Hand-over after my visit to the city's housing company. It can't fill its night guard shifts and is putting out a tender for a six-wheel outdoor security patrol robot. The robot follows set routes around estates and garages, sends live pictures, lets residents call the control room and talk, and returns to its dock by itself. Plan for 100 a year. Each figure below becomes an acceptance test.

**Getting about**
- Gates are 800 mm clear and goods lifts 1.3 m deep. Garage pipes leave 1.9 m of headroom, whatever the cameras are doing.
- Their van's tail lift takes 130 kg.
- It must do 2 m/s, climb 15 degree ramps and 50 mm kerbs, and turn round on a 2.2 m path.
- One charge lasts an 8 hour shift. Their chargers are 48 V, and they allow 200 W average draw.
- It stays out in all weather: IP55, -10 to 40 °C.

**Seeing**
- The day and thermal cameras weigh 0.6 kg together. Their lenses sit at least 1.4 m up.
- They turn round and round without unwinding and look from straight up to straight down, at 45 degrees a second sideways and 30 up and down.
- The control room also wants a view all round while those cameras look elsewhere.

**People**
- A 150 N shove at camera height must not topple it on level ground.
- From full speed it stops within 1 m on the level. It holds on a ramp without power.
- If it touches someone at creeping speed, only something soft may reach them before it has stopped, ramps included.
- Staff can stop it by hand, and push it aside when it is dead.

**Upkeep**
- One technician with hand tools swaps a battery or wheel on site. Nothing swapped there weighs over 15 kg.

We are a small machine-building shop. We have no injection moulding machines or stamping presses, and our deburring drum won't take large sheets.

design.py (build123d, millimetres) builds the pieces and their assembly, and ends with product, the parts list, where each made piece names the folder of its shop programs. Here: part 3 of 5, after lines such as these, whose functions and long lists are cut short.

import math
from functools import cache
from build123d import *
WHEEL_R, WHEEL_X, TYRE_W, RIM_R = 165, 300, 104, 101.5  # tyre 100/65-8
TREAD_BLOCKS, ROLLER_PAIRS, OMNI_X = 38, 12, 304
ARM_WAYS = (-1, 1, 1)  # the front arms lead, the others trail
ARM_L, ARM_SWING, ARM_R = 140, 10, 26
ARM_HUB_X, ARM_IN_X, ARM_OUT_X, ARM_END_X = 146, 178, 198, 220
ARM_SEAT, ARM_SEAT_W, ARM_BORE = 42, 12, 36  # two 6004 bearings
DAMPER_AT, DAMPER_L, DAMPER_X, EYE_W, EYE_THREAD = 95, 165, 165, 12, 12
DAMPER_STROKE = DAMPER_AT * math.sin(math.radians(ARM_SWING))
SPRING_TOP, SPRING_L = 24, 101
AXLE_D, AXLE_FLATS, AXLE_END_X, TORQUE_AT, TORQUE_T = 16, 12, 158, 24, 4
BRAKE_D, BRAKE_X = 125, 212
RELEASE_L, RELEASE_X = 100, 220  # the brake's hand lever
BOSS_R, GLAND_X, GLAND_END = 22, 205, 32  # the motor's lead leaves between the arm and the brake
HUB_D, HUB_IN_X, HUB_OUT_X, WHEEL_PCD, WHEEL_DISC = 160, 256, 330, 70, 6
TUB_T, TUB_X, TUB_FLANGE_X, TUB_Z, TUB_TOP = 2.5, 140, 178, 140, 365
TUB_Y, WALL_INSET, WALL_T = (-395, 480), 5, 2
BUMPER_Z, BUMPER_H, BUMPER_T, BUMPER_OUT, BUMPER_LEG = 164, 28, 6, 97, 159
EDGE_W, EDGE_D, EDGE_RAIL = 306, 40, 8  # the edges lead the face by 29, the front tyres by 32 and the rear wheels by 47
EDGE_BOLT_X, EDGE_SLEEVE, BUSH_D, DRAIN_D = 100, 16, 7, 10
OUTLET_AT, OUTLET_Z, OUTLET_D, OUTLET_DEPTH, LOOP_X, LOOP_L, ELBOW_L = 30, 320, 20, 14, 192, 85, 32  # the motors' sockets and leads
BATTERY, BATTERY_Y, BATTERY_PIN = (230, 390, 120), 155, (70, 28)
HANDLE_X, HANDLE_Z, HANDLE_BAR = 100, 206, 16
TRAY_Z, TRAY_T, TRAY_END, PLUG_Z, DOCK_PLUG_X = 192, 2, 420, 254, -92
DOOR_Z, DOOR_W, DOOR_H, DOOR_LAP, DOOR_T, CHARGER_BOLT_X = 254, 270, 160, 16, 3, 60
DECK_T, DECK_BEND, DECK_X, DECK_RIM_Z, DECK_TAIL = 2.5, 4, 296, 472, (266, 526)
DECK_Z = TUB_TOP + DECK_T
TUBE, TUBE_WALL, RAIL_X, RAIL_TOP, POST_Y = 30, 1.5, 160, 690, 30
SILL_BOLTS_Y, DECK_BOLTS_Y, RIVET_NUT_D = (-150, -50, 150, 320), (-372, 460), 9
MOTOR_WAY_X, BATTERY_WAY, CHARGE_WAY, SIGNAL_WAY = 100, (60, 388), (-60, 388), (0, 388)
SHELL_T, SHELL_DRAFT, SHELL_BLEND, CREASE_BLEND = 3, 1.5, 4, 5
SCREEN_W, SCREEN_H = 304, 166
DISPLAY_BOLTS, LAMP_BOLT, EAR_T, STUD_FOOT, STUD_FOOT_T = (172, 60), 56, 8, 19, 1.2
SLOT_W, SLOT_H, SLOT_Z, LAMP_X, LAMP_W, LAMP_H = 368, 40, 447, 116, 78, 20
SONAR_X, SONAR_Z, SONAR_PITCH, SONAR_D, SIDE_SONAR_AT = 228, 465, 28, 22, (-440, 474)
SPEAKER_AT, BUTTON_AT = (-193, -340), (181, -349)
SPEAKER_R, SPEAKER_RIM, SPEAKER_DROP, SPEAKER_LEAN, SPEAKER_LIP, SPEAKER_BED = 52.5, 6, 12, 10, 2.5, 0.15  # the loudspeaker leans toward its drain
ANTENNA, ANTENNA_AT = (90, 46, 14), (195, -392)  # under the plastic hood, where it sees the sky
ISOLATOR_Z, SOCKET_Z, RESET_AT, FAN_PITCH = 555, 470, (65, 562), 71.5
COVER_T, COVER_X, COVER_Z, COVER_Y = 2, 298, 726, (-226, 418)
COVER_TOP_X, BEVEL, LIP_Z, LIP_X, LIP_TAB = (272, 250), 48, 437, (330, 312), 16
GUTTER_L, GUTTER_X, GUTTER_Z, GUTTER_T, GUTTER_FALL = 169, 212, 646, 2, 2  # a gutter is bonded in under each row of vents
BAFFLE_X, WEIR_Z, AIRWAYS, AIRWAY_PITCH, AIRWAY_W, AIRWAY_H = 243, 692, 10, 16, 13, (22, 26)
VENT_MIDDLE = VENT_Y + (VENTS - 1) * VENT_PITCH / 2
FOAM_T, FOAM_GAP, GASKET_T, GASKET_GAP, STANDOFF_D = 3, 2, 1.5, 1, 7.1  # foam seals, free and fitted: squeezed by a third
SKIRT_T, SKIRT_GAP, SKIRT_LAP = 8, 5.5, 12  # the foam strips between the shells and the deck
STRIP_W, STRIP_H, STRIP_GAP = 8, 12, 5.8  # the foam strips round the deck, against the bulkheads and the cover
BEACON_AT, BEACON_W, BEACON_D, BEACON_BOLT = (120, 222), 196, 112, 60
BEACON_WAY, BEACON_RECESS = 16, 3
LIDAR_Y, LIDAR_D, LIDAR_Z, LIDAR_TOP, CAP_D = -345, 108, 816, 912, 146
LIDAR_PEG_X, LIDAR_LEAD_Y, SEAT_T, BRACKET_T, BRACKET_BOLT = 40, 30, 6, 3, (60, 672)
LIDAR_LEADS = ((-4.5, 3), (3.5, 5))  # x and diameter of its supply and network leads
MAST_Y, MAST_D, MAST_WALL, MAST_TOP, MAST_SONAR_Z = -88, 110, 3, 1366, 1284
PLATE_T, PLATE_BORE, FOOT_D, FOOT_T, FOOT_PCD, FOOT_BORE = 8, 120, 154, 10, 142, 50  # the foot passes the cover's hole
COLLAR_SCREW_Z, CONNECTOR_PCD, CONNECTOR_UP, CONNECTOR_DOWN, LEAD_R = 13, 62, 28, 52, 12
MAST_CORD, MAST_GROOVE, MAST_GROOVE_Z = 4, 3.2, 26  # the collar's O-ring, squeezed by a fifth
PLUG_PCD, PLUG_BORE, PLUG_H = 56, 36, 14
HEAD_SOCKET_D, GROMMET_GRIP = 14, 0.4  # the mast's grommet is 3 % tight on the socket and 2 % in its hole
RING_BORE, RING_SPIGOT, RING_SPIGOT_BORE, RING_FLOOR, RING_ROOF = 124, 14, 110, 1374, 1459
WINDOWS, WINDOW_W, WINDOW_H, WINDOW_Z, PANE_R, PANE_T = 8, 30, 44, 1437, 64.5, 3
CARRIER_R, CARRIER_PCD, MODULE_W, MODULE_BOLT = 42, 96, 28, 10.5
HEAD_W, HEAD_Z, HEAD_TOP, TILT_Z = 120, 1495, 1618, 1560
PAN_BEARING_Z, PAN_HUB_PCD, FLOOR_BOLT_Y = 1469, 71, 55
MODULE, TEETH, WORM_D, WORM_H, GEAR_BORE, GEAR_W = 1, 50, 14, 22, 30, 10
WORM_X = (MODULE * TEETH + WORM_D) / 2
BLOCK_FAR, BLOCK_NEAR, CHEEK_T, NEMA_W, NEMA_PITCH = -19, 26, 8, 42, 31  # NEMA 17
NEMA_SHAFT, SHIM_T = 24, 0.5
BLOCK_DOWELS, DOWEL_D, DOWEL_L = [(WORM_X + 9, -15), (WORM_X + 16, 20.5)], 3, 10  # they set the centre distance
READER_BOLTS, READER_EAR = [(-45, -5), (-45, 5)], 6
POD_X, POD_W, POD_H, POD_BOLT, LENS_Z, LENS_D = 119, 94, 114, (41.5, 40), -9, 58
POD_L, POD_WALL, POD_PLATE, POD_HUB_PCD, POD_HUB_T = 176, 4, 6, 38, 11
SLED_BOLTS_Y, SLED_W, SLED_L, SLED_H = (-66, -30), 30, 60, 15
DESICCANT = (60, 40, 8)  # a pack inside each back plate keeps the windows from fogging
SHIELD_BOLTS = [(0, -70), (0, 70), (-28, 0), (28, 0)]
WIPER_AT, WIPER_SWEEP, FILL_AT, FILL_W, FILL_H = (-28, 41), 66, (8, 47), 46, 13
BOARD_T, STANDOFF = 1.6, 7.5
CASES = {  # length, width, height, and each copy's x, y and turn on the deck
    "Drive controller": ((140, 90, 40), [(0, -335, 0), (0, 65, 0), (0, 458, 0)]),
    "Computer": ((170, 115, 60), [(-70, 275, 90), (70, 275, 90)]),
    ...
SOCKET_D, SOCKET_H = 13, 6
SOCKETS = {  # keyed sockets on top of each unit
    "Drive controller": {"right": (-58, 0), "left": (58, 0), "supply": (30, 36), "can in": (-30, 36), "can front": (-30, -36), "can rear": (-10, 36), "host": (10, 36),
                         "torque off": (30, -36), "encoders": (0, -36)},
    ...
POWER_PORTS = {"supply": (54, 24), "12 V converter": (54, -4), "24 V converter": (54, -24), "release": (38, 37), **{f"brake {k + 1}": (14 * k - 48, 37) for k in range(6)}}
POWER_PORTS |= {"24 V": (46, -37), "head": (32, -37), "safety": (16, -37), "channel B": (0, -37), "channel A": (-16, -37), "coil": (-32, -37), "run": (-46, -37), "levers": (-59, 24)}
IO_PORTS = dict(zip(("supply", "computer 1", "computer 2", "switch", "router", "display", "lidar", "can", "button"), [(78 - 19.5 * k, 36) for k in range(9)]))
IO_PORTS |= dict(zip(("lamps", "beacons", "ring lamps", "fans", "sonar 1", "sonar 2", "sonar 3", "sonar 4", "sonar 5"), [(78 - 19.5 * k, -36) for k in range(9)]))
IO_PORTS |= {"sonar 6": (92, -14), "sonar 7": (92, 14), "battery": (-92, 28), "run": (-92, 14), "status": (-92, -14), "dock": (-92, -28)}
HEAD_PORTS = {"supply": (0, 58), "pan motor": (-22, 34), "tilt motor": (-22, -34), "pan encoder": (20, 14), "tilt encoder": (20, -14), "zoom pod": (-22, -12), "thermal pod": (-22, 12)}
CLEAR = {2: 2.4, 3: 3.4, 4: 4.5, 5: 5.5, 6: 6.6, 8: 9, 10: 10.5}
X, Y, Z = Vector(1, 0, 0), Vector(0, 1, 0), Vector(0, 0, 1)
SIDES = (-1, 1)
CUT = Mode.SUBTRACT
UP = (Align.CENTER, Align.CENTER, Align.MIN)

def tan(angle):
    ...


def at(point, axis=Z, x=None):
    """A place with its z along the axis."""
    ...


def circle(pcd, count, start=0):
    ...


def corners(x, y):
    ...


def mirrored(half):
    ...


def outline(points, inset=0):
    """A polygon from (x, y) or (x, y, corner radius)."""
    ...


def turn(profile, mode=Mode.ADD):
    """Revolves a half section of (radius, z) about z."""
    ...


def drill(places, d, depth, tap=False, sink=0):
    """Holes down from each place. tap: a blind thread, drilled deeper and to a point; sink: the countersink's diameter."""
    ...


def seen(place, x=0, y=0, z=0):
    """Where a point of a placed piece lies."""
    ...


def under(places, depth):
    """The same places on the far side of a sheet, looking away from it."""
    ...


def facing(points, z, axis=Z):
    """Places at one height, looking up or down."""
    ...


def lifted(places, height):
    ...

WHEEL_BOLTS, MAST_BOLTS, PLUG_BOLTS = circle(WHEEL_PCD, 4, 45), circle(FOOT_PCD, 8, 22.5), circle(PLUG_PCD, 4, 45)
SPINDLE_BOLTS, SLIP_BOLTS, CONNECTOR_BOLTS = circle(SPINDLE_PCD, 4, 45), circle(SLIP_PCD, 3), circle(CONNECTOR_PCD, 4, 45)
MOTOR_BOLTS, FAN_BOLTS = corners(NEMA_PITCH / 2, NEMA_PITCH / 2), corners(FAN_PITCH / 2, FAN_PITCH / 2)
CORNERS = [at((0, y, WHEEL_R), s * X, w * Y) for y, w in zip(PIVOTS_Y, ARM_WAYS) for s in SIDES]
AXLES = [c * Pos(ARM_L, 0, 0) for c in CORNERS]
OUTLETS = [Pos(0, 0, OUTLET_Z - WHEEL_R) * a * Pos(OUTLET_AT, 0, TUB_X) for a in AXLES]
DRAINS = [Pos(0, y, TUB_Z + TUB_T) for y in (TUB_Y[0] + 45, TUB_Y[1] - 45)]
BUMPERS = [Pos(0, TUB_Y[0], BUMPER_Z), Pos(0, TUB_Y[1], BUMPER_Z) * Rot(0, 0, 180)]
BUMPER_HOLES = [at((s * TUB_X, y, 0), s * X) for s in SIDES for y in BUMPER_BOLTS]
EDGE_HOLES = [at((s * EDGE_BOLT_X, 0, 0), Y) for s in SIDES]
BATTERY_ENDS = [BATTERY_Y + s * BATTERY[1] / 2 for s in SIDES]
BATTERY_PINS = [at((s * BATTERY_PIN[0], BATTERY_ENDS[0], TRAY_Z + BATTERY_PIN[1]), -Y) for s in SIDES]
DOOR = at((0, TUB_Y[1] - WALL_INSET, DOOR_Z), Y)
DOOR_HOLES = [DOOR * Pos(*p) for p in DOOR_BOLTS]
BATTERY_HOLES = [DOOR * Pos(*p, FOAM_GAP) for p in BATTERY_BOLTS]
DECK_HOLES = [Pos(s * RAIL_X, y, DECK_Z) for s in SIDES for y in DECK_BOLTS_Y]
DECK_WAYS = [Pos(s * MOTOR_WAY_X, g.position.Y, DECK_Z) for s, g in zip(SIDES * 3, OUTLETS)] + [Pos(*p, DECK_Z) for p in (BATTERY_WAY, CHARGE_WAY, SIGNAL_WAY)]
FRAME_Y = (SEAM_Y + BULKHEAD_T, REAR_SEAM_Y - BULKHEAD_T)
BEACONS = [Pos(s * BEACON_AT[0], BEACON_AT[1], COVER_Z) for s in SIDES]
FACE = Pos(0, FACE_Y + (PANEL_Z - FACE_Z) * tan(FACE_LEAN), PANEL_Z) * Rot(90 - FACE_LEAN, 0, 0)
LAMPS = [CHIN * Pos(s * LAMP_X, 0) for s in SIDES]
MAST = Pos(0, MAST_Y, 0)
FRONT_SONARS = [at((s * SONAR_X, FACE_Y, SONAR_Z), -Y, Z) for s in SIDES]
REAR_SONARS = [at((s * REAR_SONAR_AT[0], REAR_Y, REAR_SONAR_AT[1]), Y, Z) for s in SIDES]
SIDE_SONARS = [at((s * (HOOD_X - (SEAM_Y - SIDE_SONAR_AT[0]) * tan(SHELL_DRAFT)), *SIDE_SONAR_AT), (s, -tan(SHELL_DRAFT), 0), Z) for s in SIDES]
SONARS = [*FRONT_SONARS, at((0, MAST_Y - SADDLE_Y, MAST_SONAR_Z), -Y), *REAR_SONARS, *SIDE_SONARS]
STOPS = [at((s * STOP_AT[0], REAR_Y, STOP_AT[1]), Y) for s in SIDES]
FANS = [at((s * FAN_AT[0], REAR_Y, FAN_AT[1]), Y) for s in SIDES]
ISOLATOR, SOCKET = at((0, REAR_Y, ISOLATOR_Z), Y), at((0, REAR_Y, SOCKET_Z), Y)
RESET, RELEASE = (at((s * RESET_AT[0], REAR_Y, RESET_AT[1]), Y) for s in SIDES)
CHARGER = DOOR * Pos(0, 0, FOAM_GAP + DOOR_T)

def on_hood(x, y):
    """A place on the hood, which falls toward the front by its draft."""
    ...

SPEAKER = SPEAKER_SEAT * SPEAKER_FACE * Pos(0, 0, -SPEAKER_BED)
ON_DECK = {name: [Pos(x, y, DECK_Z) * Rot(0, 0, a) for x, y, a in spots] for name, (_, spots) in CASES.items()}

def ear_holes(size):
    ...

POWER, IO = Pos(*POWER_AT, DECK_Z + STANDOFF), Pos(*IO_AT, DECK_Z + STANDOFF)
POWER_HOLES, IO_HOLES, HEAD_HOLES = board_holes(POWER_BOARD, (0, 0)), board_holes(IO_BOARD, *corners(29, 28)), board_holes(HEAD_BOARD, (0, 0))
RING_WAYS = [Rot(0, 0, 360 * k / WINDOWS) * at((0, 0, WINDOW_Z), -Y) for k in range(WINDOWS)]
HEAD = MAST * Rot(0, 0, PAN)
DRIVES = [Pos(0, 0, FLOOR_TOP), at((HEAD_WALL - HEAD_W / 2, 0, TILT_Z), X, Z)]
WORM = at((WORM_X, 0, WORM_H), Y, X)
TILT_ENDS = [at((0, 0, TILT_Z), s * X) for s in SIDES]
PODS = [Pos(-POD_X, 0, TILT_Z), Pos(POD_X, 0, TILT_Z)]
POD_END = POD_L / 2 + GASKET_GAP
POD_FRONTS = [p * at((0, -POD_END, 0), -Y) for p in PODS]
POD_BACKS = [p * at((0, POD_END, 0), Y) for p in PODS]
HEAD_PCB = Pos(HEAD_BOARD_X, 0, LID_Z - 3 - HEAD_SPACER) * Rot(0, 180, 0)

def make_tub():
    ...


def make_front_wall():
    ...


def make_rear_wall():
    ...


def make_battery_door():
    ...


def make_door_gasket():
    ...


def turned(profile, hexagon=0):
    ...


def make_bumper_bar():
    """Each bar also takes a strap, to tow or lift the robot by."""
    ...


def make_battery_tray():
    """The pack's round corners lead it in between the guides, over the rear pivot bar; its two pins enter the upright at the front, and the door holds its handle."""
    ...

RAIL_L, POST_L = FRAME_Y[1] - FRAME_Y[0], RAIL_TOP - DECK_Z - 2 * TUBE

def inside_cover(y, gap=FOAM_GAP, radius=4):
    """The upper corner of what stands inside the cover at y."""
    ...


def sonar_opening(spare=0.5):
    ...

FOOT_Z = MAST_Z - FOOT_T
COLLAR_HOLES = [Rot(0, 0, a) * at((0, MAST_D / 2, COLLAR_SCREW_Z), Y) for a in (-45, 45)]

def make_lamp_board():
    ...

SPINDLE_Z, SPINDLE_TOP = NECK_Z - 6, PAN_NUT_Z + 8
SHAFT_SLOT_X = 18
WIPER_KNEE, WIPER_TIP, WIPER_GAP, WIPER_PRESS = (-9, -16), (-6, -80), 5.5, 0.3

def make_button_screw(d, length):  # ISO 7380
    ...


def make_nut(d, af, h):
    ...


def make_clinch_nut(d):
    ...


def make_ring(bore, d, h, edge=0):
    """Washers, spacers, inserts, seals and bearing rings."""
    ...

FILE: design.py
def make_rivet_nut():  # drawn without the bulge that setting it raises
    r = RIVET_NUT_D / 2
    return turned([(3, 0), (3, -14), (r, -14), (r, -0.5), (r + 0.5, 0)])

def make_face_stud():
    top = STUD_FOOT_T + 12
    return turned([(0, 0), (STUD_FOOT / 2, 0), (STUD_FOOT / 2, STUD_FOOT_T), (1.5, STUD_FOOT_T), (1.5, top - 0.3), (1.2, top), (0, top)])


def make_dowel(d=DOWEL_D, length=DOWEL_L):  # ISO 2338
    r, edge = d / 2, d / 10
    return turned([(0, 0), (r - edge, 0), (r, edge), (r, length - edge), (r - edge, length), (0, length)])


BEARINGS = {"6004": (20, 42, 12), "6007": (35, 62, 14), "6900": (10, 22, 6), "688": (8, 16, 5)}


def make_race(name, outer):
    bore, d, width = BEARINGS[name]
    split_d = bore + 0.32 * (d - bore)
    return make_ring(split_d + 0.1, d, width, 0.3) if outer else make_ring(bore, split_d, width, 0.3)


def make_lip_seal(bore, d):
    a, b = bore / 2, d / 2
    return turned([(a, 2), (a + 1.5, 0.5), (a + 2, 5), (b - 1.5, 5), (b - 1.5, 0), (b, 0), (b, 7), (a + 1, 7), (a, 3)])


def make_slotted_nut():  # KM 6
    with BuildPart() as nut:
        turn([(15, 0), (19, 0), (22.5, 1.5), (22.5, 7), (15, 7)])
        with PolarLocations(22.5, 4):
            Box(4, 5, 20, mode=CUT)
    return nut.part


def make_motor_socket():
    r = OUTLET_D / 2
    return turned([(0, -OUTLET_DEPTH), (r, -OUTLET_DEPTH), (r, 0), (r + 3, 0), (r + 3, 4), (8, 4), (8, 16), (6.5, 16), (6.5, 6), (0, 6)])


def make_motor_plug():
    """An angled plug; its tail points to the arm's pivot."""
    elbow = LOOP_X - TUB_X
    with BuildPart() as body:
        turn([(8, 5), (12, 5), (12, 22), (9, 24), (9, elbow + 9, 4), (0, elbow + 9), (0, 16), (8, 16)])
        with Locations(at((0, 0, elbow), -X)):
            add(turned([(0, 0), (7.5, 0), (7.5, ELBOW_L - 6), (5.5, ELBOW_L), (0, ELBOW_L)]))
    return body.part


def make_drain_valve():
    r = DRAIN_D / 2
    return turned([(r - 2, 1), (r + 2, 1), (r + 2, 0), (r, 0), (r, -TUB_T), (r + 1, -TUB_T), (r - 1, -5), (1.5, -12), (0, -12), (0, -11.5), (r - 2, -4)])


def make_mast_grommet():
    """It grips the leads at the top of the mast and bears their weight."""
    bore, r, top = (HEAD_SOCKET_D - GROMMET_GRIP) / 2, (PLUG_BORE + 2 * GROMMET_GRIP) / 2, RING_FLOOR + 2
    with BuildPart() as grommet:
        turn([(bore, MAST_TOP), (r - 1, MAST_TOP), (r, MAST_TOP + 1), (r, RING_FLOOR), (r + 3, RING_FLOOR), (r + 3, top), (bore, top)])
        drill([(*p, top) for p in circle(2 * LEAD_R, WINDOWS)], 3, 11)
    return grommet.part


def make_grommet(bore, hole, sheet):
    a, r = bore / 2, hole / 2
    lip = min(0.4 * (r - a), 1.2)
    return turned([(a, 2), (r + 3, 2, 1), (r + 3, 0), (r, 0), (r, -sheet), (r + lip, -sheet), (r - lip / 2, -sheet - 3), (a, -sheet - 3)])


def make_hood_grommet():
    """It is slit, and closes round each of the lidar's leads, in a bore of its own, as it is pressed into the hood."""
    with BuildPart() as grommet:
        add(make_grommet(0, 24, SHELL_T))
        for x, d in LIDAR_LEADS:
            drill([(x, 0, 2)], d, SHELL_T + 6)
    return grommet.part


def make_mast_seal():
    with BuildPart() as ring:
        Torus((MAST_D + MAST_CORD) / 2, MAST_CORD / 2)
    return ring.part


def make_cover_seal(y):
    """Foam tape inside the cover, over the edges of a bulkhead and a shell's flange."""
    (outer, x), (inner, u) = inside_cover(y, 0, COVER_T), inside_cover(y, FOAM_T)
    with BuildPart() as tape:
        with BuildSketch(Plane.XZ.offset(-y)):
            add(outline(mirrored(outer + [(x, LIP_Z + 4)])))
            add(outline(mirrored(inner + [(u, LIP_Z)])), mode=CUT)
        extrude(amount=4, both=True)
    return tape.part


def make_skirt(skin, deck_edge, seam, end):
    """A foam strip round the inside of a shell; it lies on the deck's edge and keeps the wheels' spray out."""
    with BuildPart() as foam:
        with BuildSketch(Plane.XY.offset(DECK_Z + SKIRT_GAP)):
            add(outline(mirrored([(deck_edge[-1][0] + 14, seam), (deck_edge[-1][0] + 14, end)])))
            add(outline(mirrored(deck_edge + [(deck_edge[-1][0], 0)]), SKIRT_LAP), mode=CUT)
        extrude(amount=-SKIRT_T)
        add(skin, mode=Mode.INTERSECT)
    return foam.part


def make_corner_seal():
    """A foam strip on the deck's floor and rim; it presses on a bulkhead and closes the gap between the two."""
    x0, x1, top = RAIL_X + TUBE / 2 + 1, DECK_X - DECK_T, LIP_Z + 14
    section = [(x0, DECK_Z), (x1, DECK_Z, DECK_BEND), (x1, top), (x1 - STRIP_H, top), (x1 - STRIP_H, DECK_Z + STRIP_H, 1), (x0, DECK_Z + STRIP_H)]
    with BuildPart() as foam:
        extrude(Plane.XZ * outline(section), STRIP_W / 2, both=True)
    return foam.part


def make_rim_seal():
    """A foam strip along the inside of the cover; it comes down on the deck's rim and closes the lap between the two."""
    with BuildPart() as foam:
        Box(STRIP_W, RAIL_L - 2, STRIP_H, align=UP)
    return foam.part


def foam_frame(w, h, r, band):
    """The gasket of a bought unit: it lies in a groove in the unit's sole, and stands proud by a third."""
    with BuildPart() as foam:
        with BuildSketch(Plane.XY.offset(GASKET_GAP)):
            RectangleRounded(w, h, r)
            RectangleRounded(w - 2 * band, h - 2 * band, max(r - band, 1), mode=CUT)
        extrude(amount=-GASKET_T)
    return foam.part


def make_vent_mesh():
    """It covers the airways in a gutter's weir, against dust and mist."""
    with BuildPart() as mesh:
        Box(GUTTER_L - 2, AIRWAY_H[1] + 10, 0.5, align=UP)
    return mesh.part


# ================================================================ wheels and dampers
def make_hub_axle():
    """The hub motor's fixed part: axle, brake drum with its release lever, bearings, stator and gear carrier.
    Its lead leaves by a gland outboard of the arm and passes no hole, so the motor goes in and out with its plug on."""
    x = HUB_IN_X
    with BuildPart() as axle:
        turn([(0, AXLE_END_X), (AXLE_D / 2, AXLE_END_X), (AXLE_D / 2, ARM_OUT_X), (BOSS_R, ARM_OUT_X), (BOSS_R, BRAKE_X), (BRAKE_D / 2, BRAKE_X, 5), (BRAKE_D / 2, x - 2, 2), (10, x - 2), (10, x),
              (19.95, x), (19.95, x + 12), (10, x + 12), (10, x + 14), (62, x + 14), (62, x + 38), (16, x + 38), (16, x + 41), (68, x + 41), (68, x + 53), (10, x + 53), (10, x + 56),
              (19.95, x + 56), (19.95, x + 68), (0, x + 68)])
        with Locations(*[(0, s * (AXLE_FLATS / 2 + 2), AXLE_END_X) for s in SIDES]):
            Box(20, 4, ARM_IN_X + 1 - AXLE_END_X, align=UP, mode=CUT)
        with BuildSketch(Plane.XY.offset(RELEASE_X)):
            SlotCenterPoint((-BRAKE_D / 2, 0), (6 - RELEASE_L, 0), 12)
        extrude(amount=6)
        with Locations((-BRAKE_D / 2, 0, RELEASE_X + 7)):  # the sealed switch that opens as the lever is pulled
            add(box((24, 20, 12), 2))
        with Locations(at((0, 0, GLAND_X), -X)):
            add(turned([(0, 0), (6, 0), (6, GLAND_END - 2), (5, GLAND_END), (0, GLAND_END)]))
    return axle.part


def make_hub_shell():
    x, r = HUB_IN_X, HUB_D / 2
    with BuildPart() as shell:
        turn([(20, x), (r, x, 6), (r, HUB_OUT_X, 6), (20, HUB_OUT_X), (20, HUB_OUT_X + 4), (0, HUB_OUT_X + 4), (0, x + 68.1), (20, x + 68.1), (20, x + 55),
              (69, x + 55), (69, x + 40), (63, x + 40), (63, x + 12.5), (20, x + 12.5)])
        drill([(*p, HUB_OUT_X) for p in WHEEL_BOLTS], 8, 14)
    return shell.part


def wheel_disc(r):
    """The flat centre that both kinds of wheel bolt on by."""
    with BuildPart() as disc:
        turn([(20.1, HUB_OUT_X), (r, HUB_OUT_X), (r, HUB_OUT_X + WHEEL_DISC), (20.1, HUB_OUT_X + WHEEL_DISC)])
        drill([(*p, HUB_OUT_X + WHEEL_DISC) for p in WHEEL_BOLTS], CLEAR[8], 7)
        drill([(*p, HUB_OUT_X + WHEEL_DISC) for p in circle(136, 8, 22.5)], 30, 7)
    return disc.part


def make_rim():
    a, b, r = WHEEL_X - 38, WHEEL_X + 38, RIM_R
    with BuildPart() as rim:
        turn([(r - 4, a - 4), (r + 8, a - 4), (r + 8, a), (r, a), (r, b), (r + 8, b), (r + 8, b + 4), (r - 4, b + 4)])
        add(wheel_disc(r - 2))
    return rim.part


def make_tyre():
    r, w = WHEEL_R, TYRE_W / 2
    half = [(r, 0), (r - 0.4, 11), (r - 3.5, 11.5), (r - 3.5, 13.5), (r - 0.8, 14), (r - 3, 29), (r - 6, 29.5), (r - 6.5, 31.5), (r - 3.8, 32), (r - 11, w - 2, 12), (r - 32, w + 1, 40), (RIM_R + 9, 42), (RIM_R + 9, 38), (RIM_R, 38),
            (RIM_R, 30), (RIM_R + 12, 32), (r - 32, w - 7, 20), (r - 14, 32, 14), (r - 11, 0)]
    rows = [(0, 0, 0, 24, 0), (1.8, 21.5, 8, 17, 0.5), (9, 41.5, 38, 26, 0)]  # cross grooves: drop, side, lean, length, stagger
    with BuildPart() as tyre:
        turn([(a, WHEEL_X + z, *rest) for a, z, *rest in half + [(a, -z, *rest) for a, z, *rest in half[-2:0:-1]]])
        for drop, z, lean, length, late in rows:
            grooves = [Pos(r - drop, 0, WHEEL_X + s * z) * Rot(0, -s * lean, 0) for s in (SIDES if z else SIDES[1:])]
            with Locations(*[Rot(0, 0, 360 * (k + late) / TREAD_BLOCKS) * g for k in range(TREAD_BLOCKS) for g in grooves]):
                Box(5.2, 3.5, length, mode=CUT)
    return tyre.part


BIG_ROLLER, SMALL_ROLLER = (33, 23, (-13, -4.5, 4.5, 13)), (21, 18, (-6, 6))  # radius, half length, grooves
ROLLER_PIN, ROLLER_FLOOR, FORK_W = 6, 10, 10
BIG_PINS, SMALL_PINS = ([Rot(0, 0, 360 * (k + late) / ROLLER_PAIRS) * at((WHEEL_R - r, 0, OMNI_X), Y, -X) for k in range(ROLLER_PAIRS)] for late, r in ((0, BIG_ROLLER[0]), (0.5, SMALL_ROLLER[0])))


def make_roller(r, half, grooves, cupped=False):
    """A ribbed barrel. The large one is cupped at both ends, where its small neighbours and their forks reach in."""
    crown, bore = (lambda z: math.sqrt(WHEEL_R ** 2 - z ** 2) - WHEEL_R + r), ROLLER_PIN / 2 + 0.05
    ribs = [p for z in grooves for p in ((crown(z - 1), z - 1), (crown(z) - 1.2, z), (crown(z + 1), z + 1))]
    side = sorted(ribs + [(r, 0)], key=lambda p: p[1])
    cup = [(crown(half), half), (crown(half) - 2, half), (r / 2, ROLLER_FLOOR), (bore, ROLLER_FLOOR)]
    end = cup if cupped else [(crown(half - 2), half - 2), (crown(half) - 2, half), (bore, half)]
    return turned([(a, -z) for a, z in end[::-1]] + side + end)


def make_omni_carrier():
    """A drum with twelve forks. Each fork holds a small roller's pin, and one end of the pins of both large neighbours."""
    r, (small, half, _) = WHEEL_R - 2 * BIG_ROLLER[0] - 1.5, SMALL_ROLLER
    inner, outer, stem = half + 0.5, half + 4.5, WHEEL_R - small - r + 2
    prong = [(small + 1, half - 2), (inner, inner), (-4, inner), (-4, outer), (small - 1, outer), (small + 6, half), (small + 6, 2.5), (stem, 2.5)]
    with BuildPart(mode=Mode.PRIVATE) as fork:
        extrude(Plane.XZ * outline(prong + [(x, -z) for x, z in prong[::-1]]), FORK_W / 2, both=True)
        Cylinder(ROLLER_PIN / 2, 2 * inner)
    pin = [(ROLLER_PIN / 2, ROLLER_FLOOR + 0.2), (4.5, ROLLER_FLOOR + 0.2), (4.5, ROLLER_FLOOR + 4), (0, ROLLER_FLOOR + 4)]
    with BuildPart() as carrier:
        turn([(r - 5, OMNI_X - 26), (r, OMNI_X - 26), (r, HUB_OUT_X + WHEEL_DISC, 3), (r - 5, HUB_OUT_X + WHEEL_DISC)])
        add(wheel_disc(r - 4))
        with Locations(*SMALL_PINS):
            add(fork.part)
        with Locations(*BIG_PINS):
            add(turned([(a, -z) for a, z in pin[::-1]] + pin))
    return carrier.part


def damper_eye(z):
    with BuildPart() as eye:
        with Locations(at((0.1 - EYE_W / 2, 0, z), X)):
            add(make_ring(10.05, 20, EYE_W - 0.2))
    return eye.part


DAMPER_MOUTH, PISTON_Z = SPRING_TOP + SPRING_L - DAMPER_STROKE - 8, 66


def make_damper_body():
    floor = PISTON_Z + 4 + DAMPER_STROKE
    with BuildPart() as body:
        turn([(0, -8), (5.5, -8), (5.5, -14), (19, 4 - SPRING_TOP), (19, -SPRING_TOP), (12, -SPRING_TOP), (12, -DAMPER_MOUTH), (4.05, -DAMPER_MOUTH), (4.05, -floor), (9.05, -floor), (9.05, -36), (0, -36)])
        add(damper_eye(0))
    return body.part


def make_damper_rod():
    seat = SPRING_TOP + SPRING_L
    with BuildPart() as rod:
        turn([(0, 4 - PISTON_Z), (9, 4 - PISTON_Z), (9, -4 - PISTON_Z), (4, -4 - PISTON_Z), (4, -seat), (19, -seat), (19, -seat - 4), (5.5, -seat - 9), (5.5, 8 - DAMPER_L), (0, 8 - DAMPER_L)])
        add(damper_eye(-DAMPER_L))
    return rod.part


def make_edge_rail():
    with BuildPart() as rail:
        Box(EDGE_W, EDGE_RAIL, BUMPER_H, align=(Align.CENTER, Align.MAX, Align.CENTER))
        with Locations(at((0, 0, 0), Y)):
            Cylinder(BUSH_D / 2, EDGE_SLEEVE, align=UP)  # the sleeve that takes the lead through the bar
        drill(EDGE_HOLES, 5, EDGE_RAIL - 1)
    return rail.part


def make_contact_edge():
    with BuildPart() as edge:
        extrude(Plane.YZ * outline([(-EDGE_RAIL, -12), (-EDGE_RAIL, 12), (-EDGE_D, 12, 9), (-EDGE_D, -12, 9)]), EDGE_W / 2, both=True)
    return edge.part


def box(size, r, z=0):
    with BuildPart() as solid:
        with BuildSketch(Plane.XY.offset(z)):
            RectangleRounded(*size[:2], r)
        extrude(amount=size[2])
    return solid.part


def make_battery():
    with BuildPart() as battery:
        with Locations((0, BATTERY_Y, TRAY_Z)):
            add(box(BATTERY, 8))
        fillet(battery.edges().group_by(Axis.Z)[-1], 3)
        with BuildSketch(Plane.XY.offset(HANDLE_Z)):  # the handle reaches the door
            outer, end = HANDLE_X + HANDLE_BAR / 2, BATTERY_HOLES[0].position.Y
            add(outline(mirrored([(outer, BATTERY_ENDS[1] - 4), (outer, end, 1)])))
            add(outline(mirrored([(outer - HANDLE_BAR, BATTERY_ENDS[1] - 4), (outer - HANDLE_BAR, end - HANDLE_BAR, 6)])), mode=CUT)
        extrude(amount=HANDLE_BAR / 2, both=True)
        with Locations(*BATTERY_PINS):
            add(turned([(0, 0), (5, 0), (5, 6), (2, 14), (0, 14)]))
        with Locations(*[at((x, BATTERY_ENDS[1], PLUG_Z), Y) for x in (BATTERY_WAY[0], SIGNAL_WAY[0], CHARGE_WAY[0], DOCK_PLUG_X)]):
            add(make_ring(17, 22, SOCKET_H))
        drill(BATTERY_HOLES, 6, 16)
    return battery.part


def make_case(name):
    """A unit in a ribbed case with two ears; its sockets are on top, between the ribs and the rim."""
    length, width, height = size = CASES[name][0]
    with BuildPart() as case:
        add(box((length + 24, width, 3), 3))
        add(box(size, 3))
        if length > 85 and name != "Safety controller":
            with Locations((0, 0, height)), GridLocations(0, 8, 1, int(width / 8) - 4):
                Box(length - 50, 4, 12, mode=CUT)
        with Locations(*[(*p, height) for p in SOCKETS[name].values()]):
            add(make_ring(SOCKET_D - 3, SOCKET_D, SOCKET_H))
            with Locations((0, SOCKET_D / 2 - 1.8)):
                Box(1.5, 1.6, SOCKET_H, align=UP)
        drill([(*p, 3) for p in ear_holes(size)], CLEAR[4], 4)
    return case.part


def make_charge_gasket():
    return foam_frame(154, 54, 4, 5)


def make_charge_block():
    with BuildPart() as charger:
        add(box((160, 60, 60), 6))
        with GridLocations(84, 0, 2, 1):
            add(box((50, 36, 3), 3, 60))
        add(make_charge_gasket(), mode=CUT)
        drill([at((s * CHARGER_BOLT_X, 0, 0), -Z) for s in SIDES], 6, 16)
    return charger.part


def make_display_gasket():
    with BuildPart() as foam:
        with BuildSketch(Plane.XY.offset(-SHELL_T - GASKET_GAP)):
            RectangleRounded(SCREEN_W + 17, SCREEN_H + 18, 8)
            RectangleRounded(SCREEN_W + 7, SCREEN_H + 8, 3, mode=CUT)
        extrude(amount=GASKET_T)
    return foam.part


def make_lamp_gasket():
    with BuildPart() as foam:
        with BuildSketch(Plane.XY.offset(-SHELL_T - GASKET_GAP)):
            SlotOverall(LAMP_W + 13, LAMP_H + 13)
            SlotOverall(LAMP_W + 6, LAMP_H + 6, mode=CUT)
        extrude(amount=GASKET_T)
    return foam.part


def make_display():
    with BuildPart() as display:
        add(box((SCREEN_W + 16, SCREEN_H + 14, 20), 3, -SHELL_T - 20))
        add(box((2 * DISPLAY_BOLTS[0] + STUD_FOOT + 4, SCREEN_H + 21, EAR_T), 3, -SHELL_T - EAR_T))
        add(make_display_gasket(), mode=CUT)
        add(box((SCREEN_W - 4, SCREEN_H - 4, SHELL_T + 0.5), 3, -SHELL_T))
        ears = [(*p, -SHELL_T) for p in corners(*DISPLAY_BOLTS)]
        drill(ears, 4, EAR_T + 1)
        drill(ears, STUD_FOOT + 1, STUD_FOOT_T)
    return display.part


def make_head_lamp():
    with BuildPart() as lamp:
        add(box((2 * LAMP_BOLT + STUD_FOOT + 4, LAMP_H + 16, EAR_T), 4, -SHELL_T - EAR_T))
        add(box((LAMP_W + 6, LAMP_H + 8, 18), 4, -SHELL_T - 18))
        add(make_lamp_gasket(), mode=CUT)
        with BuildSketch(Plane.XY.offset(-SHELL_T)):
            SlotOverall(LAMP_W, LAMP_H)
        extrude(amount=SHELL_T + 2.5)
        with Locations((0, 0, 2.5)), GridLocations(17, 0, 4, 1):
            Cone(3, 7.5, 3, align=(Align.CENTER, Align.CENTER, Align.MAX), mode=CUT)
        ears = [(s * LAMP_BOLT, 0, -SHELL_T) for s in SIDES]
        drill(ears, 4, EAR_T + 1)
        drill(ears, STUD_FOOT + 1, STUD_FOOT_T)
    return lamp.part


def make_sonar():
    with BuildPart() as sonar:
        extrude(sonar_opening(0), -20)
        extrude(sonar_opening(3), 1.5)
        with Locations(*[(s * SONAR_PITCH / 2, 0, -1) for s in SIDES]):
            add(make_ring(16, 21, 3), mode=CUT)
    return sonar.part


def make_speaker():
    rim = SPEAKER_R - SPEAKER_RIM
    return turned([(0, -2), (rim, -2), (rim, 0), (SPEAKER_R, 0), (SPEAKER_R, -5), (40, -8), (22, -22), (22, -32), (0, -32)])


def make_panel_unit(head, grip=SHELL_T):
    """A button, switch or socket for a 22 mm hole; head is the half section of what shows."""
    return turned([(0, -grip - 36), (10, -grip - 36), (10, -grip - 12), (11, -grip - 12), (11, 0), *head])


def make_key_switch():
    with BuildPart() as switch:
        add(make_panel_unit([(14.5, 0), (14.5, 3), (12, 10), (0, 10)]))
        with Locations((0, 0, 10)):
            Box(2, 9, 10, mode=CUT)
    return switch.part


def make_isolator():
    with BuildPart() as isolator:
        add(make_panel_unit([(26, 0), (26, 6, 2), (17, 8), (17, 14), (0, 14)]))
        add(box((46, 10, 16), 4, 12))
    return isolator.part


def make_fan():
    with BuildPart() as fan:
        add(box((80, 80, 25), 5, -SHELL_T - 25))
        drill([(0, 0, -SHELL_T)], 76, 26)
        with Locations((0, 0, -SHELL_T - 25)):
            Cylinder(17, 22, align=UP)
            Box(78, 5, 3, align=UP)
        with Locations(*[Rot(0, 0, 360 * k / 7) * Pos(25, 0, -SHELL_T - 11) * Rot(40, 0, 0) for k in range(7)]):
            Box(22, 14, 1.2)
        drill([(*p, -SHELL_T) for p in FAN_BOLTS], 4.3, 26)
    return fan.part


def make_fan_filter():
    with BuildPart() as grille:
        add(box((86, 86, 6), 6))
        with GridLocations(0, 8, 1, 8):
            Box(62, 4, 14, mode=CUT)
        drill([(*p, 6) for p in FAN_BOLTS], CLEAR[4], 7)
    return grille.part


def make_fan_guard():
    with BuildPart() as guard:
        add(box((80, 80, 2), 5))
        with GridLocations(0, 8, 1, 9):
            Box(62, 6, 6, mode=CUT)
        drill([(*p, 2) for p in FAN_BOLTS], CLEAR[4], 3)
    return guard.part


def make_beacon_gasket():
    return foam_frame(BEACON_W - 8, BEACON_D - 8, 14, 6)


def make_beacon_base():
    with BuildPart() as base:
        add(box((BEACON_W, BEACON_D, 5), 18))
        with Locations(*[(s * BEACON_BOLT, 0) for s in SIDES]):
            Cylinder(7, 14, align=UP)
        drill(facing([(s * BEACON_BOLT, 0) for s in SIDES], 0, -Z), 5, 12)
        drill(facing([(0, 0)], 0, -Z), BEACON_WAY + 10, BEACON_RECESS)
        add(make_beacon_gasket(), mode=CUT)
    return base.part


def beacon_step(inset, z, height, edge):
    with BuildPart() as step:
        with BuildSketch(Plane.XY.offset(z)):
            RectangleRounded(BEACON_W - 2 * inset, BEACON_D - 2 * inset, 22 - inset / 2)
        extrude(amount=height, taper=14)
        fillet(step.edges().group_by(Axis.Z)[-1], edge)
        with Locations(*[(s * BEACON_BOLT, 0) for s in SIDES]):
            Cylinder(7, 14, align=UP, mode=CUT)
    return step.part


def make_lidar():
    r = LIDAR_D / 2
    with BuildPart() as lidar:
        turn([(0, LIDAR_Z), (r, LIDAR_Z, 1), (r, LIDAR_TOP - 12), (0, LIDAR_TOP - 12)])
        drill([at((0, 0, LIDAR_Z), -Z)], 6, 11)
        drill([at((s * LIDAR_PEG_X, 0, LIDAR_Z), -Z) for s in SIDES], 4.2, 5)
    return lidar.part


def make_lidar_top():
    r, z = LIDAR_D / 2, LIDAR_TOP
    return turned([(0, z - 12), (r, z - 12), (r, z - 8), (r - 1, z - 7.5), (r - 1, z - 6.5), (r, z - 6), (r, z, 0.8), (0, z)])


def make_ring_camera():
    with BuildPart() as camera:
        add(make_lamp_board())
        turn([(0, 1), (8.5, 1), (8.5, 9), (7, 9), (7, 18), (5, 18), (0, 19)])
    return camera.part


def make_mast_connector():
    """Both halves, mated: the flanged one stands in the mast's foot, and the other is pulled off it through a side hatch."""
    r, flange = FOOT_BORE / 2 - 0.5, CONNECTOR_PCD / 2 + 5
    with BuildPart() as connector:
        turn([(0, CONNECTOR_UP), (r - 1, CONNECTOR_UP), (r, CONNECTOR_UP - 1), (r, 0), (flange, 0), (flange, -3), (r - 2, -3), (r - 2, -14), (r, -14), (r, -34), (r - 2, -CONNECTOR_DOWN), (0, -CONNECTOR_DOWN)])
        drill([(*p, 0) for p in CONNECTOR_BOLTS], CLEAR[4], 4)
    return connector.part


SLIP_L, HEAD_SOCKET_Z = 42, (MAST_TOP - 10, RING_FLOOR + 10)


def make_head_socket():
    (low, high), r = HEAD_SOCKET_Z, HEAD_SOCKET_D / 2
    return turned([(0, low), (r - 1, low), (r, low + 1), (r, RING_FLOOR + 2), (r + 2, RING_FLOOR + 2), (r + 2, high), (0, high)])


def make_slip_stator():
    with BuildPart() as stator:
        turn([(0, -3), (19.5, -3), (19.5, 0), (11, 0), (11, SLIP_L), (4.05, SLIP_L), (4.05, SLIP_L - 2), (7, SLIP_L - 2), (7, 4), (0, 4)])
        drill([(*p, 0) for p in SLIP_BOLTS], CLEAR[3], 4)
    return stator.part


def make_slip_rotor():
    return turned([(0, 4.05), (6.9, 4.05), (6.9, SLIP_L - 2.05), (4, SLIP_L - 2.05), (4, SLIP_L + 8), (0, SLIP_L + 8)])


MOTOR_L = 34


def make_stepper():
    h = NEMA_W / 2
    with BuildPart() as motor:
        extrude(outline([p for s in SIDES for p in ((s * h, -s * (h - 3)), (s * h, s * (h - 3)), (s * (h - 3), s * h), (-s * (h - 3), s * h))]), MOTOR_L)
        turn([(8, -2), (10.95, -2), (10.95, 0), (8, 0)])
        add(turned([(0, 0), (2.55, 0), (2.55, 6), (11.2, 6), (11.2, 28), (0, 28)]), mode=CUT)
        drill([at((*p, 0), -Z) for p in MOTOR_BOLTS], 3, 5)
    return motor.part


def make_stepper_rotor():
    with BuildPart() as rotor:
        turn([(0, -NEMA_SHAFT), (2.49, -NEMA_SHAFT), (2.49, 6.05), (11, 6.05), (11, 27.95), (0, 27.95)])
        with Locations((0, -3, -NEMA_SHAFT)):
            Box(6, 2, NEMA_SHAFT - 4, align=UP, mode=CUT)
    return rotor.part


def make_encoder_reader():
    with BuildPart() as reader:
        with Locations((-38.5, 0)):
            add(box((20, 18, READER_EAR), 2))
        with Locations((-29.5, 0)):
            add(box((9, 18, 11), 2))
        drill([(*p, READER_EAR) for p in READER_BOLTS], 3, READER_EAR + 1)
    return reader.part


CAMERA_Z = POD_WALL - POD_H / 2 + SLED_H


def make_camera(width, height, lens):
    front = -POD_L / 2
    with BuildPart() as camera:
        with Locations((0, front + 44, CAMERA_Z)):
            add(box((width, 60, height), 3))
        with Locations(at((0, front + 15, LENS_Z), -Y)):
            add(turned([(0, 0), (lens / 2, 0), (lens / 2, 14), (lens / 2 - 3, 14), (lens / 2 - 4, 11), (0, 13)]))
        drill([at((0, y, CAMERA_Z), -Z) for y in SLED_BOLTS_Y], 4, 8)
    return camera.part


def make_desiccant_pack():
    return box(DESICCANT, 3)


def make_fill_lamp():
    with BuildPart() as lamp:
        with BuildSketch():
            SlotOverall(FILL_W, FILL_H)
        extrude(amount=-4)
        with GridLocations(28, 0, 2, 1):
            Cone(2, 5, 2, align=(Align.CENTER, Align.CENTER, Align.MAX), mode=CUT)
    return lamp.part


WIPER_Z = POD_PLATE + WIPER_GAP


def make_wiper_servo():
    with BuildPart() as servo:
        with Locations((6, 0, -26)):
            add(box((24, 13, 26), 2))
        Cylinder(4, POD_PLATE + 4.5, align=UP)
        add(turned([(0, -12), (4, -12), (4, -4), (2.55, -4), (2.55, 12), (0, 12)]), mode=CUT)
    return servo.part


def make_wiper_shaft():
    with BuildPart() as shaft:
        turn([(0, -11.95), (3.9, -11.95), (3.9, -4.05), (2.5, -4.05), (2.5, WIPER_Z), (1.5, WIPER_Z), (1.5, WIPER_Z + 6), (0, WIPER_Z + 6)])
        with Locations(*[(s * 2.1, 0, WIPER_Z) for s in SIDES]):
            Box(2, 4, 7, align=UP, mode=CUT)
    return shaft.part


def make_wiper_blade():
    a, b = Vector(WIPER_KNEE), Vector(WIPER_TIP)
    with BuildPart() as blade:
        extrude(Plane(a, x_dir=Z.cross(a - b), z_dir=b - a) * outline(mirrored([(2.5, 0), (2.5, 2), (0.4, WIPER_GAP + WIPER_PRESS)])), (b - a).length, dir=b - a)
    return blade.part


# ================================================================ cables
def cable(d, *stops, finish="black rubber"):
    """A cable along straight runs with round bends. A stop is a point on the chassis, or (body, point)."""
    stops = [(s[0], Vector(s[1])) if isinstance(s, tuple) and isinstance(s[0], str) else ("chassis", Vector(s)) for s in stops]
    runs = [b - a for (_, a), (_, b) in zip(stops, stops[1:])]
    ways = [r.normalized() for r in runs]
    through = [(*stops[0], ways[0])]
    for (body, p), u, v in zip(stops[1:], ways, ways[1:]):
        back = max(3.6 * d * tan(u.get_angle(v) / 2), 1.5 * d)
        through += [(body, p - u * back, u), (body, p + v * back, v)]
    through.append((*stops[-1], ways[-1]))
    through = [b for a, b in zip([None] + through, through) if not a or (b[1] - a[1]).dot(b[2]) > 0.5]
    return {"d": d, "finish": finish, "through": [[body, [round(c, 2) for c in p], [round(c, 4) for c in u]] for body, p, u in through]}


def plug(name, socket, copy=0):
    """The floor of a socket on a unit on the deck."""
    return seen(ON_DECK[name][copy], *SOCKETS[name][socket], CASES[name][0][2])


def port(place, ports, name):
    return seen(place, *ports[name], BOARD_T)


def over(point, z):
    return Vector(point.X, point.Y, z)


def hop(d, a, b, z, *via, **look):
    """From one upright plug to another, in the loom above the deck."""
    return cable(d, a, over(a, z), *[(*p, z) for p in via], over(b, z), b, **look)


def feed(d, a, z, *way_on, **look):
    """From an upright plug up to the loom, and on through the given points."""
    return cable(d, a, over(a, z), *way_on, **look)

def chassis_cables():
    power, io = (lambda name: port(POWER, POWER_PORTS, name)), (lambda name: port(IO, IO_PORTS, name))
    safety = lambda name: plug("Safety controller", name)
    heavy, data = dict(finish="orange rubber"), dict(finish="blue rubber")
    back = lambda unit, depth, x=0, y=0: seen(unit, x, y, -depth)
    rear = lambda d, a, z, unit, x=0, **look: feed(d, a, z, (unit.position.X * 0.6 + x, 345, z), back(unit, 125, x), back(unit, SHELL_T + 36, x), **look)
    pack = lambda x, z: [(x, BATTERY_ENDS[1], PLUG_Z), (x, BATTERY_WAY[1], PLUG_Z), (x, BATTERY_WAY[1], z)]
    leads = []
    for k, (axle, outlet) in enumerate(zip(AXLES, OUTLETS)):  # a loop outside each damper gives the arm its travel
        s, arm, inward = SIDES[k % 2], f"arm {k + 1}", -ARM_WAYS[k // 2]
        beside = lambda y, z, x=LOOP_X: Vector(s * x, axle.position.Y + inward * y, z)
        along_arm = [(arm, beside(y, WHEEL_R + z, GLAND_X)) for y, z in ((GLAND_END, 0), (50, 0), (72, ARM_R + 12))]
        leads.append(cable(8, *along_arm, (arm, beside(LOOP_L, WHEEL_R + 67)), beside(LOOP_L, OUTLET_Z), beside(ELBOW_L - OUTLET_AT, OUTLET_Z)))
        start, socket = back(outlet, OUTLET_DEPTH), plug("Drive controller", ("right", "left")[k % 2], k // 2)
        riser = Vector(s * MOTOR_WAY_X, start.Y, OUTLET_Z)
        leads.append(cable(7, start, riser, over(riser, 450), over(socket, 450), socket))
        start, riser, brake, z = start - Y * 5.5, riser - Y * 5.5, power(f"brake {k + 1}"), 466 + 4 * k
        leads.append(cable(4, start, riser, over(riser, z), over(brake, z), brake))
    leads += [
        cable(7, *pack(BATTERY_WAY[0] + 3.7, 470), over(a := plug("Main fuse", "in"), 470), a, **heavy),
        cable(7, *pack(BATTERY_WAY[0] - 3.7, 545), over(a := plug("Contactor", "return"), 545), a),
        rear(7, plug("Main fuse", "out"), 520, ISOLATOR, 5, **heavy),
        rear(7, plug("Contactor", "in"), 560, ISOLATOR, -5, **heavy),
        hop(7, plug("Contactor", "out"), plug("Branch fuses", "in"), 480, **heavy),
        hop(7, plug("Contactor", "minus"), plug("Branch fuses", "minus"), 492),
        *[hop(9, plug("Branch fuses", axle), plug("Drive controller", "supply", k), z, *via, **heavy)
          for k, (axle, z, via) in enumerate((("front", 495, [(105, 90), (105, -230)]), ("middle", 460, []), ("rear", 490, [(110, 330)])))],
        hop(9, plug("Contactor", "tap"), plug("Board fuse", "in"), 505, **heavy),
        hop(6, plug("Board fuse", "out"), power("supply"), 515, (190, -60), **heavy),
        hop(3, power("coil"), plug("Contactor", "coil"), 480, (120, 80)),
        hop(5, power("12 V converter"), plug("Converter 12 V", "in"), 455),
        hop(4, power("24 V converter"), plug("Converter 24 V", "in"), 440),
        hop(6, plug("Converter 12 V", "out"), io("supply"), 465),
        hop(4, plug("Converter 24 V", "out"), power("24 V"), 432),
        hop(3, power("run"), io("run"), 440),
        hop(5, safety("supply"), power("safety"), 450),
        *[hop(4, safety(name), power(name), z) for name, z in (("channel A", 442), ("channel B", 436))],
        hop(3, safety("levers"), power("levers"), 458),
        *[hop(4, safety(f"torque off {k + 1}"), plug("Drive controller", "torque off", k), z) for k, z in enumerate((444, 486, 508))],
        hop(5, safety("speed"), plug("Drive controller", "encoders", 0), 462, **data),
        hop(3, safety("mirror"), plug("Contactor", "mirror"), 500, (120, 90)),
        hop(3, safety("status"), io("status"), 446),
        *[rear(5, safety(f"stop {k + 1}"), 530 + 10 * k, stop) for k, stop in enumerate(STOPS)],
        rear(3, safety("reset"), 550, RESET),
        rear(4, power("release"), 550, RELEASE),
        *[hop(4, io(f"computer {k + 1}"), plug("Computer", "supply", k), 470) for k in range(2)],
        hop(3, io("switch"), plug("Ethernet switch", "supply"), 460, (-110, 120)),
        hop(3, io("router"), plug("Router", "supply"), 450, (-110, 90)),
        hop(4, io("can"), plug("Computer", "can", 0), 462, **data),
        hop(4, plug("Drive controller", "can front", 1), plug("Drive controller", "can in", 0), 455, **data),
        hop(4, plug("Drive controller", "can rear", 1), plug("Drive controller", "can front", 2), 455, **data),
        hop(4, plug("Drive controller", "host", 1), plug("Computer", "host", 0), 480, **data),
        *[hop(5, plug("Computer", "network", k), plug("Ethernet switch", f"computer {k + 1}"), 470 + 12 * k, **data) for k in range(2)],
        hop(5, plug("Router", "network"), plug("Ethernet switch", "router"), 445, **data),
        hop(3, plug("Inertial unit", "usb"), plug("Computer", "aux", 0), 495, (-105, -30)),
    ]
    display = back(FACE, SHELL_T + 20, -40, -30)
    supply, network = (Vector(x, LIDAR_Y + LIDAR_LEAD_Y, LIDAR_Z) for x, _ in LIDAR_LEADS)
    leads += [
        feed(4, io("display"), 520, back(FACE, 90, -40, -30), display),
        feed(5, plug("Computer", "host", 1), 535, back(FACE, 90, 40, -30), back(FACE, SHELL_T + 20, 40, -30)),
        feed(LIDAR_LEADS[0][1], io("lidar"), 590, over(supply, 590), supply),
        feed(LIDAR_LEADS[1][1], plug("Ethernet switch", "lidar"), 600, (-100, 60, 600), over(network, 600), network, **data),
        *[feed(3, io("lamps") + X * s, 470, back(lamp, 70), back(lamp, SHELL_T + 18)) for s, lamp in zip(SIDES, LAMPS)],
        *[feed(3, io(f"sonar {k + 1}"), 500, back(sonar, 200), back(sonar, 20)) for k, sonar in enumerate(FRONT_SONARS)],
        *[feed(3, io(f"sonar {k + 4}"), 510, (110 * s, 100, 510), back(sonar, 160), back(sonar, 20)) for k, (s, sonar) in enumerate(zip(SIDES, REAR_SONARS))],
        *[feed(3, io(f"sonar {k + 6}"), 490, (110 * s, -300, 490), back(sonar, 110), back(sonar, 20)) for k, (s, sonar) in enumerate(zip(SIDES, SIDE_SONARS))],
        *[feed(3, plug("Router", name), z, (-215, -60, z), over(b := back(on_hood(*ANTENNA_AT), SHELL_T + ANTENNA[2], 12 * k - 12), z), b)
          for k, (name, z) in enumerate((("cellular 1", 600), ("cellular 2", 604), ("gnss", 608)))],
        feed(3, io("button"), 580, over(b := back(on_hood(*BUTTON_AT), SHELL_T + 36), 580), b),
        feed(3, plug("Computer", "aux", 1), 570, back(SPEAKER, 124), back(SPEAKER, 32)),
        *[feed(3, io("beacons") + X * s, 610, over(b.position, 610), seen(b, z=BEACON_RECESS)) for s, b in zip(SIDES, BEACONS)],
        *[feed(3, io("fans") + X * s, 500, back(fan, 120), back(fan, SHELL_T + 25)) for s, fan in zip(SIDES, FANS)],
        cable(7, *pack(CHARGE_WAY[0], SOCKET_Z), back(SOCKET, 100), back(SOCKET, SHELL_T + 36), **heavy),
        cable(8, pack(DOCK_PLUG_X, 0)[0], *[(x, TRAY_END - 5, PLUG_Z + z) for x, z in ((DOCK_PLUG_X, 0), (HANDLE_X, -26), (HANDLE_X, 46))],  # this loop lets the door come 290 away
              (0, TRAY_END + 5, PLUG_Z + 16), CHARGER.position, **heavy),
        cable(5, *pack(SIGNAL_WAY[0] - 3, 455), (-100, 130, 455), over(a := io("battery"), 455), a, **data),
        cable(3, a := CHARGER.position - X * 7, *[(x, TRAY_END + 30, z) for x, z in ((a.X, DOOR_Z), (-80, DOOR_Z), (-80, 335), (40, 335))],  # a loop as long as the charge lead's
              (40, SIGNAL_WAY[1], 335), b := Vector(SIGNAL_WAY[0] + 3, SIGNAL_WAY[1], 335), over(b, 476), (-100, 130, 476), over(a := io("dock"), 476), a),
        rear(3, safety("charger"), 524, SOCKET, 6),
    ]
    for k, bumper in enumerate(BUMPERS):
        hole, inside = seen(DECK_WAYS[4 * k], 5.5), seen(bumper, 0, WALL_INSET + 22, 0)
        wall = inside - X * (TUB_X - 20)  # up the tub's side, out of the battery's way
        leads.append(cable(3, seen(bumper, 0, EDGE_SLEEVE - BUMPER_OUT, 0), inside, wall, over(wall, 330), over(hole, 348), over(hole, 515), over(b := safety(f"edge {k + 1}"), 515), b))
    return leads


def mast_cables():
    """Every lead parts at the connector in the mast's foot."""
    io = lambda name: port(IO, IO_PORTS, name)
    bore = lambda x, y, z: Vector(x, MAST_Y + y, z)
    low, high, data = FOOT_Z - CONNECTOR_DOWN, FOOT_Z + CONNECTOR_UP, dict(finish="blue rubber")
    leads = [feed(3, io("sonar 3"), 560, bore(0, -18, 560), bore(0, -18, low)), cable(3, bore(0, -18, high), bore(0, -18, MAST_SONAR_Z), seen(SONARS[2], z=-20))]
    for start, spot, z, look in ((port(POWER, POWER_PORTS, "head"), (2.5, 0), 600, {}), (plug("Ethernet switch", "zoom"), (-1.5, 2.2), 612, data), (plug("Ethernet switch", "thermal"), (-1.5, -2.2), 618, data)):
        leads += [feed(4, start, z, *[(-90, 60, z)] * bool(look), bore(*spot, z), bore(*spot, low), **look), cable(4, bore(*spot, high), bore(*spot, HEAD_SOCKET_Z[0]), **look)]
    coil = [bore(*p, HEAD_SOCKET_Z[1] + 20 + 3 * k) for k, p in enumerate(2 * circle(34, 4))]  # the head lifts by 100 before it is unplugged
    leads.append(cable(3, bore(0, 0, HEAD_SOCKET_Z[1]), bore(0, 0, HEAD_SOCKET_Z[1] + 12), *coil, bore(0, 0, SPINDLE_Z - 15), bore(0, 0, SPINDLE_Z - 3)))
    for k, window in enumerate(RING_WAYS):
        start = io("ring lamps") + X * (k - 4) if k % 2 else plug("Computer", f"cameras {k // 4 + 1}", 1) + X * (k % 4 * 1.6 - 1.6)
        riser, spread, module = (seen(MAST * window, 0, -5, r) for r in (LEAD_R, 24, CARRIER_R))
        leads += [feed(3, start, 520 + 4 * k, over(riser, 520 + 4 * k), over(riser, low)),
                  cable(3, over(riser, high), over(riser, RING_FLOOR + 12), over(spread, RING_FLOOR + 32), spread, module)]
    return leads


def head_cables():
    pan, tilt = (lambda *p: ("head", seen(HEAD, *p))), (lambda *p: ("pods", seen(HEAD, *p)))
    jack = lambda name, drop=0: pan(*seen(HEAD_PCB, *HEAD_PORTS[name], BOARD_T + drop))
    drive = lambda k, *p: pan(*seen(DRIVES[k], *p))
    motor_y = BLOCK_NEAR + CHEEK_T + MOTOR_L - 8
    leads = [cable(3, pan(0, 0, SPINDLE_Z + SLIP_L + 8), pan(0, 0, SPINDLE_TOP + 2), pan(0, 34, SPINDLE_TOP + 4), jack("supply", 34), jack("supply")),
             cable(2.5, jack("pan motor"), jack("pan motor", 16), drive(0, WORM_X, motor_y, 89), drive(0, WORM_X, motor_y, WORM_H + NEMA_W / 2)),
             cable(2.5, jack("tilt motor"), jack("tilt motor", 18), drive(1, WORM_X, motor_y, 68), drive(1, WORM_X, motor_y, WORM_H + NEMA_W / 2)),
             cable(2, jack("pan encoder"), jack("pan encoder", 24), pan(-31, 42, TILT_Z), drive(0, -30, 30, 8), drive(0, -30, 9, 8)),
             cable(2, jack("tilt encoder"), jack("tilt encoder", 24), pan(-14, -42, TILT_Z - 10), drive(1, -30, 36, 8), drive(1, -30, 9, 8))]
    for s, name in zip(SIDES, ("zoom pod", "thermal pod")):
        x, z = SHAFT_SLOT_X + 3 * s, TILT_Z + 30
        slack = [pan(HEAD_W / 2 - 14, 48 * s, z), pan(x, 48 * s, z), pan(x, 0, z)]  # for a quarter turn each way
        leads.append(cable(3, jack(name), jack(name, 20), *slack, tilt(x, 0, TILT_Z), tilt(s * (POD_X - 12), 0, TILT_Z), tilt(s * (POD_X + 12), 26, TILT_Z),
                           tilt(s * (POD_X + 12), 26, TILT_Z - 26), tilt(s * (POD_X + 12), 74 - POD_L / 2, TILT_Z - 26)))
    for (x, z), depth in (((WIPER_AT[0] + 6, WIPER_AT[1]), 26), (FILL_AT, -2)):
        leads.append(cable(2, tilt(-POD_X + x / 2, 74 - POD_L / 2, TILT_Z + 10), tilt(-POD_X + x / 2, 12, TILT_Z + 10), tilt(x - POD_X, 12, TILT_Z + z), tilt(x - POD_X, depth - POD_END, TILT_Z + z)))
    return leads


# ================================================================ the robot
if __name__ == "__main__":
    count, where = {}, {}

    def placed(name, piece, places):
        count[name], where[name] = len(places), places
        return [place * piece for place in places]

    HERE = [Location()]
    on_mast = lambda points, z, axis=Z: [MAST * at((*p, z), axis) for p in points]
    in_head = lambda places: [HEAD * p for p in places]
    on_head = lambda points, z, axis=Z: in_head([at((*p, z), axis) for p in points])
    drives = in_head(DRIVES)
    worms = [d * WORM for d in drives]
    ends = in_head(TILT_ENDS)
    fronts, backs, pods = in_head(POD_FRONTS), in_head(POD_BACKS), in_head(PODS)
    wiper = fronts[0] * Pos(*WIPER_AT)
    wheels = [a * Rot(0, 0, 90) for a in AXLES]
    arm_bearings = [c * Pos(0, 0, z) for c in CORNERS for z in (ARM_HUB_X, ARM_END_X - ARM_SEAT_W)]
    pan_bearings = [MAST * Pos(0, 0, PAN_BEARING_Z + 14 * k) for k in range(2)]
    bumper_holes = [b * h for b in BUMPERS for h in BUMPER_HOLES]
    modules = [MAST * w * Pos(0, 0, CARRIER_R) for w in RING_WAYS]
    edges = [b * Pos(0, -BUMPER_OUT, 0) for b in BUMPERS]
    collar = MAST * Pos(0, 0, COVER_Z)
    collar_holes = [collar * h for h in COLLAR_HOLES]
    gears = [MAST * DRIVES[0], drives[1]]
    frame_corners = [Pos(0, y - s * (STRIP_GAP - STRIP_W / 2), 0) * Rot(0, 0, a) for s, y in zip(SIDES, FRAME_Y) for a in (0, 180)]
    shield_holes = [p * Pos(*c, POD_H / 2) for p in pods for c in SHIELD_BOLTS]
    pod_holes = [p * Pos(*c) for p in fronts + backs for c in corners(*POD_BOLT)]
    weirs = [at((s * GUTTER_X, VENT_MIDDLE, WEIR_Z + AIRWAY_H[1] / 2), -s * X) for s in SIDES]
    head_board_holes = [HEAD * HEAD_PCB * Pos(*p) for p in HEAD_HOLES]
    rails = lambda z: [at((s * RAIL_X, FRAME_Y[0], z), Y) for s in SIDES]

    assembly = Compound(children=[
        *placed("Tub", make_tub(), HERE),  # Tub
        *placed("Front wall", make_front_wall(), [Pos(0, TUB_Y[0] + WALL_INSET, 0)]),  # Front wall
        *placed("Rear wall", make_rear_wall(), [Pos(0, TUB_Y[1] - WALL_INSET - WALL_T, 0)]),  # Rear wall
        *placed("Deck nut", make_clinch_nut(6), under(DECK_HOLES, DECK_T + TUB_T)),  # Deck nut
        *placed("Battery tray", make_battery_tray(), HERE),  # Battery tray
        *placed("Door standoff", make_ring(4, STANDOFF_D, WALL_T + FOAM_GAP), lifted(DOOR_HOLES, -WALL_T)),  # Door standoff
        *placed("Door gasket", make_door_gasket(), [DOOR]),  # Door gasket
        *placed("Battery door", make_battery_door(), lifted([DOOR], FOAM_GAP)),  # Battery door
        *placed("Door screw", make_button_screw(4, 8), lifted(DOOR_HOLES, FOAM_GAP + DOOR_T)),  # Door screw
        *placed("Motor socket", make_motor_socket(), OUTLETS),  # Motor socket
        *placed("Socket nut", make_nut(OUTLET_D, 24, 5), under(OUTLETS, TUB_T)),  # Socket nut
        *placed("Motor plug", make_motor_plug(), OUTLETS),  # Motor plug
        *placed("Drain valve", make_drain_valve(), DRAINS),  # Drain valve
        *placed("Bumper bar", make_bumper_bar(), BUMPERS),  # Bumper bar
        *placed("Edge rail", make_edge_rail(), edges),  # Edge rail
        *placed("Contact edge", make_contact_edge(), edges),  # Contact edge
        *placed("Edge screw", make_button_screw(5, 12), [e * h * Pos(0, 0, BUMPER_T) for e in edges for h in EDGE_HOLES]),  # Edge screw
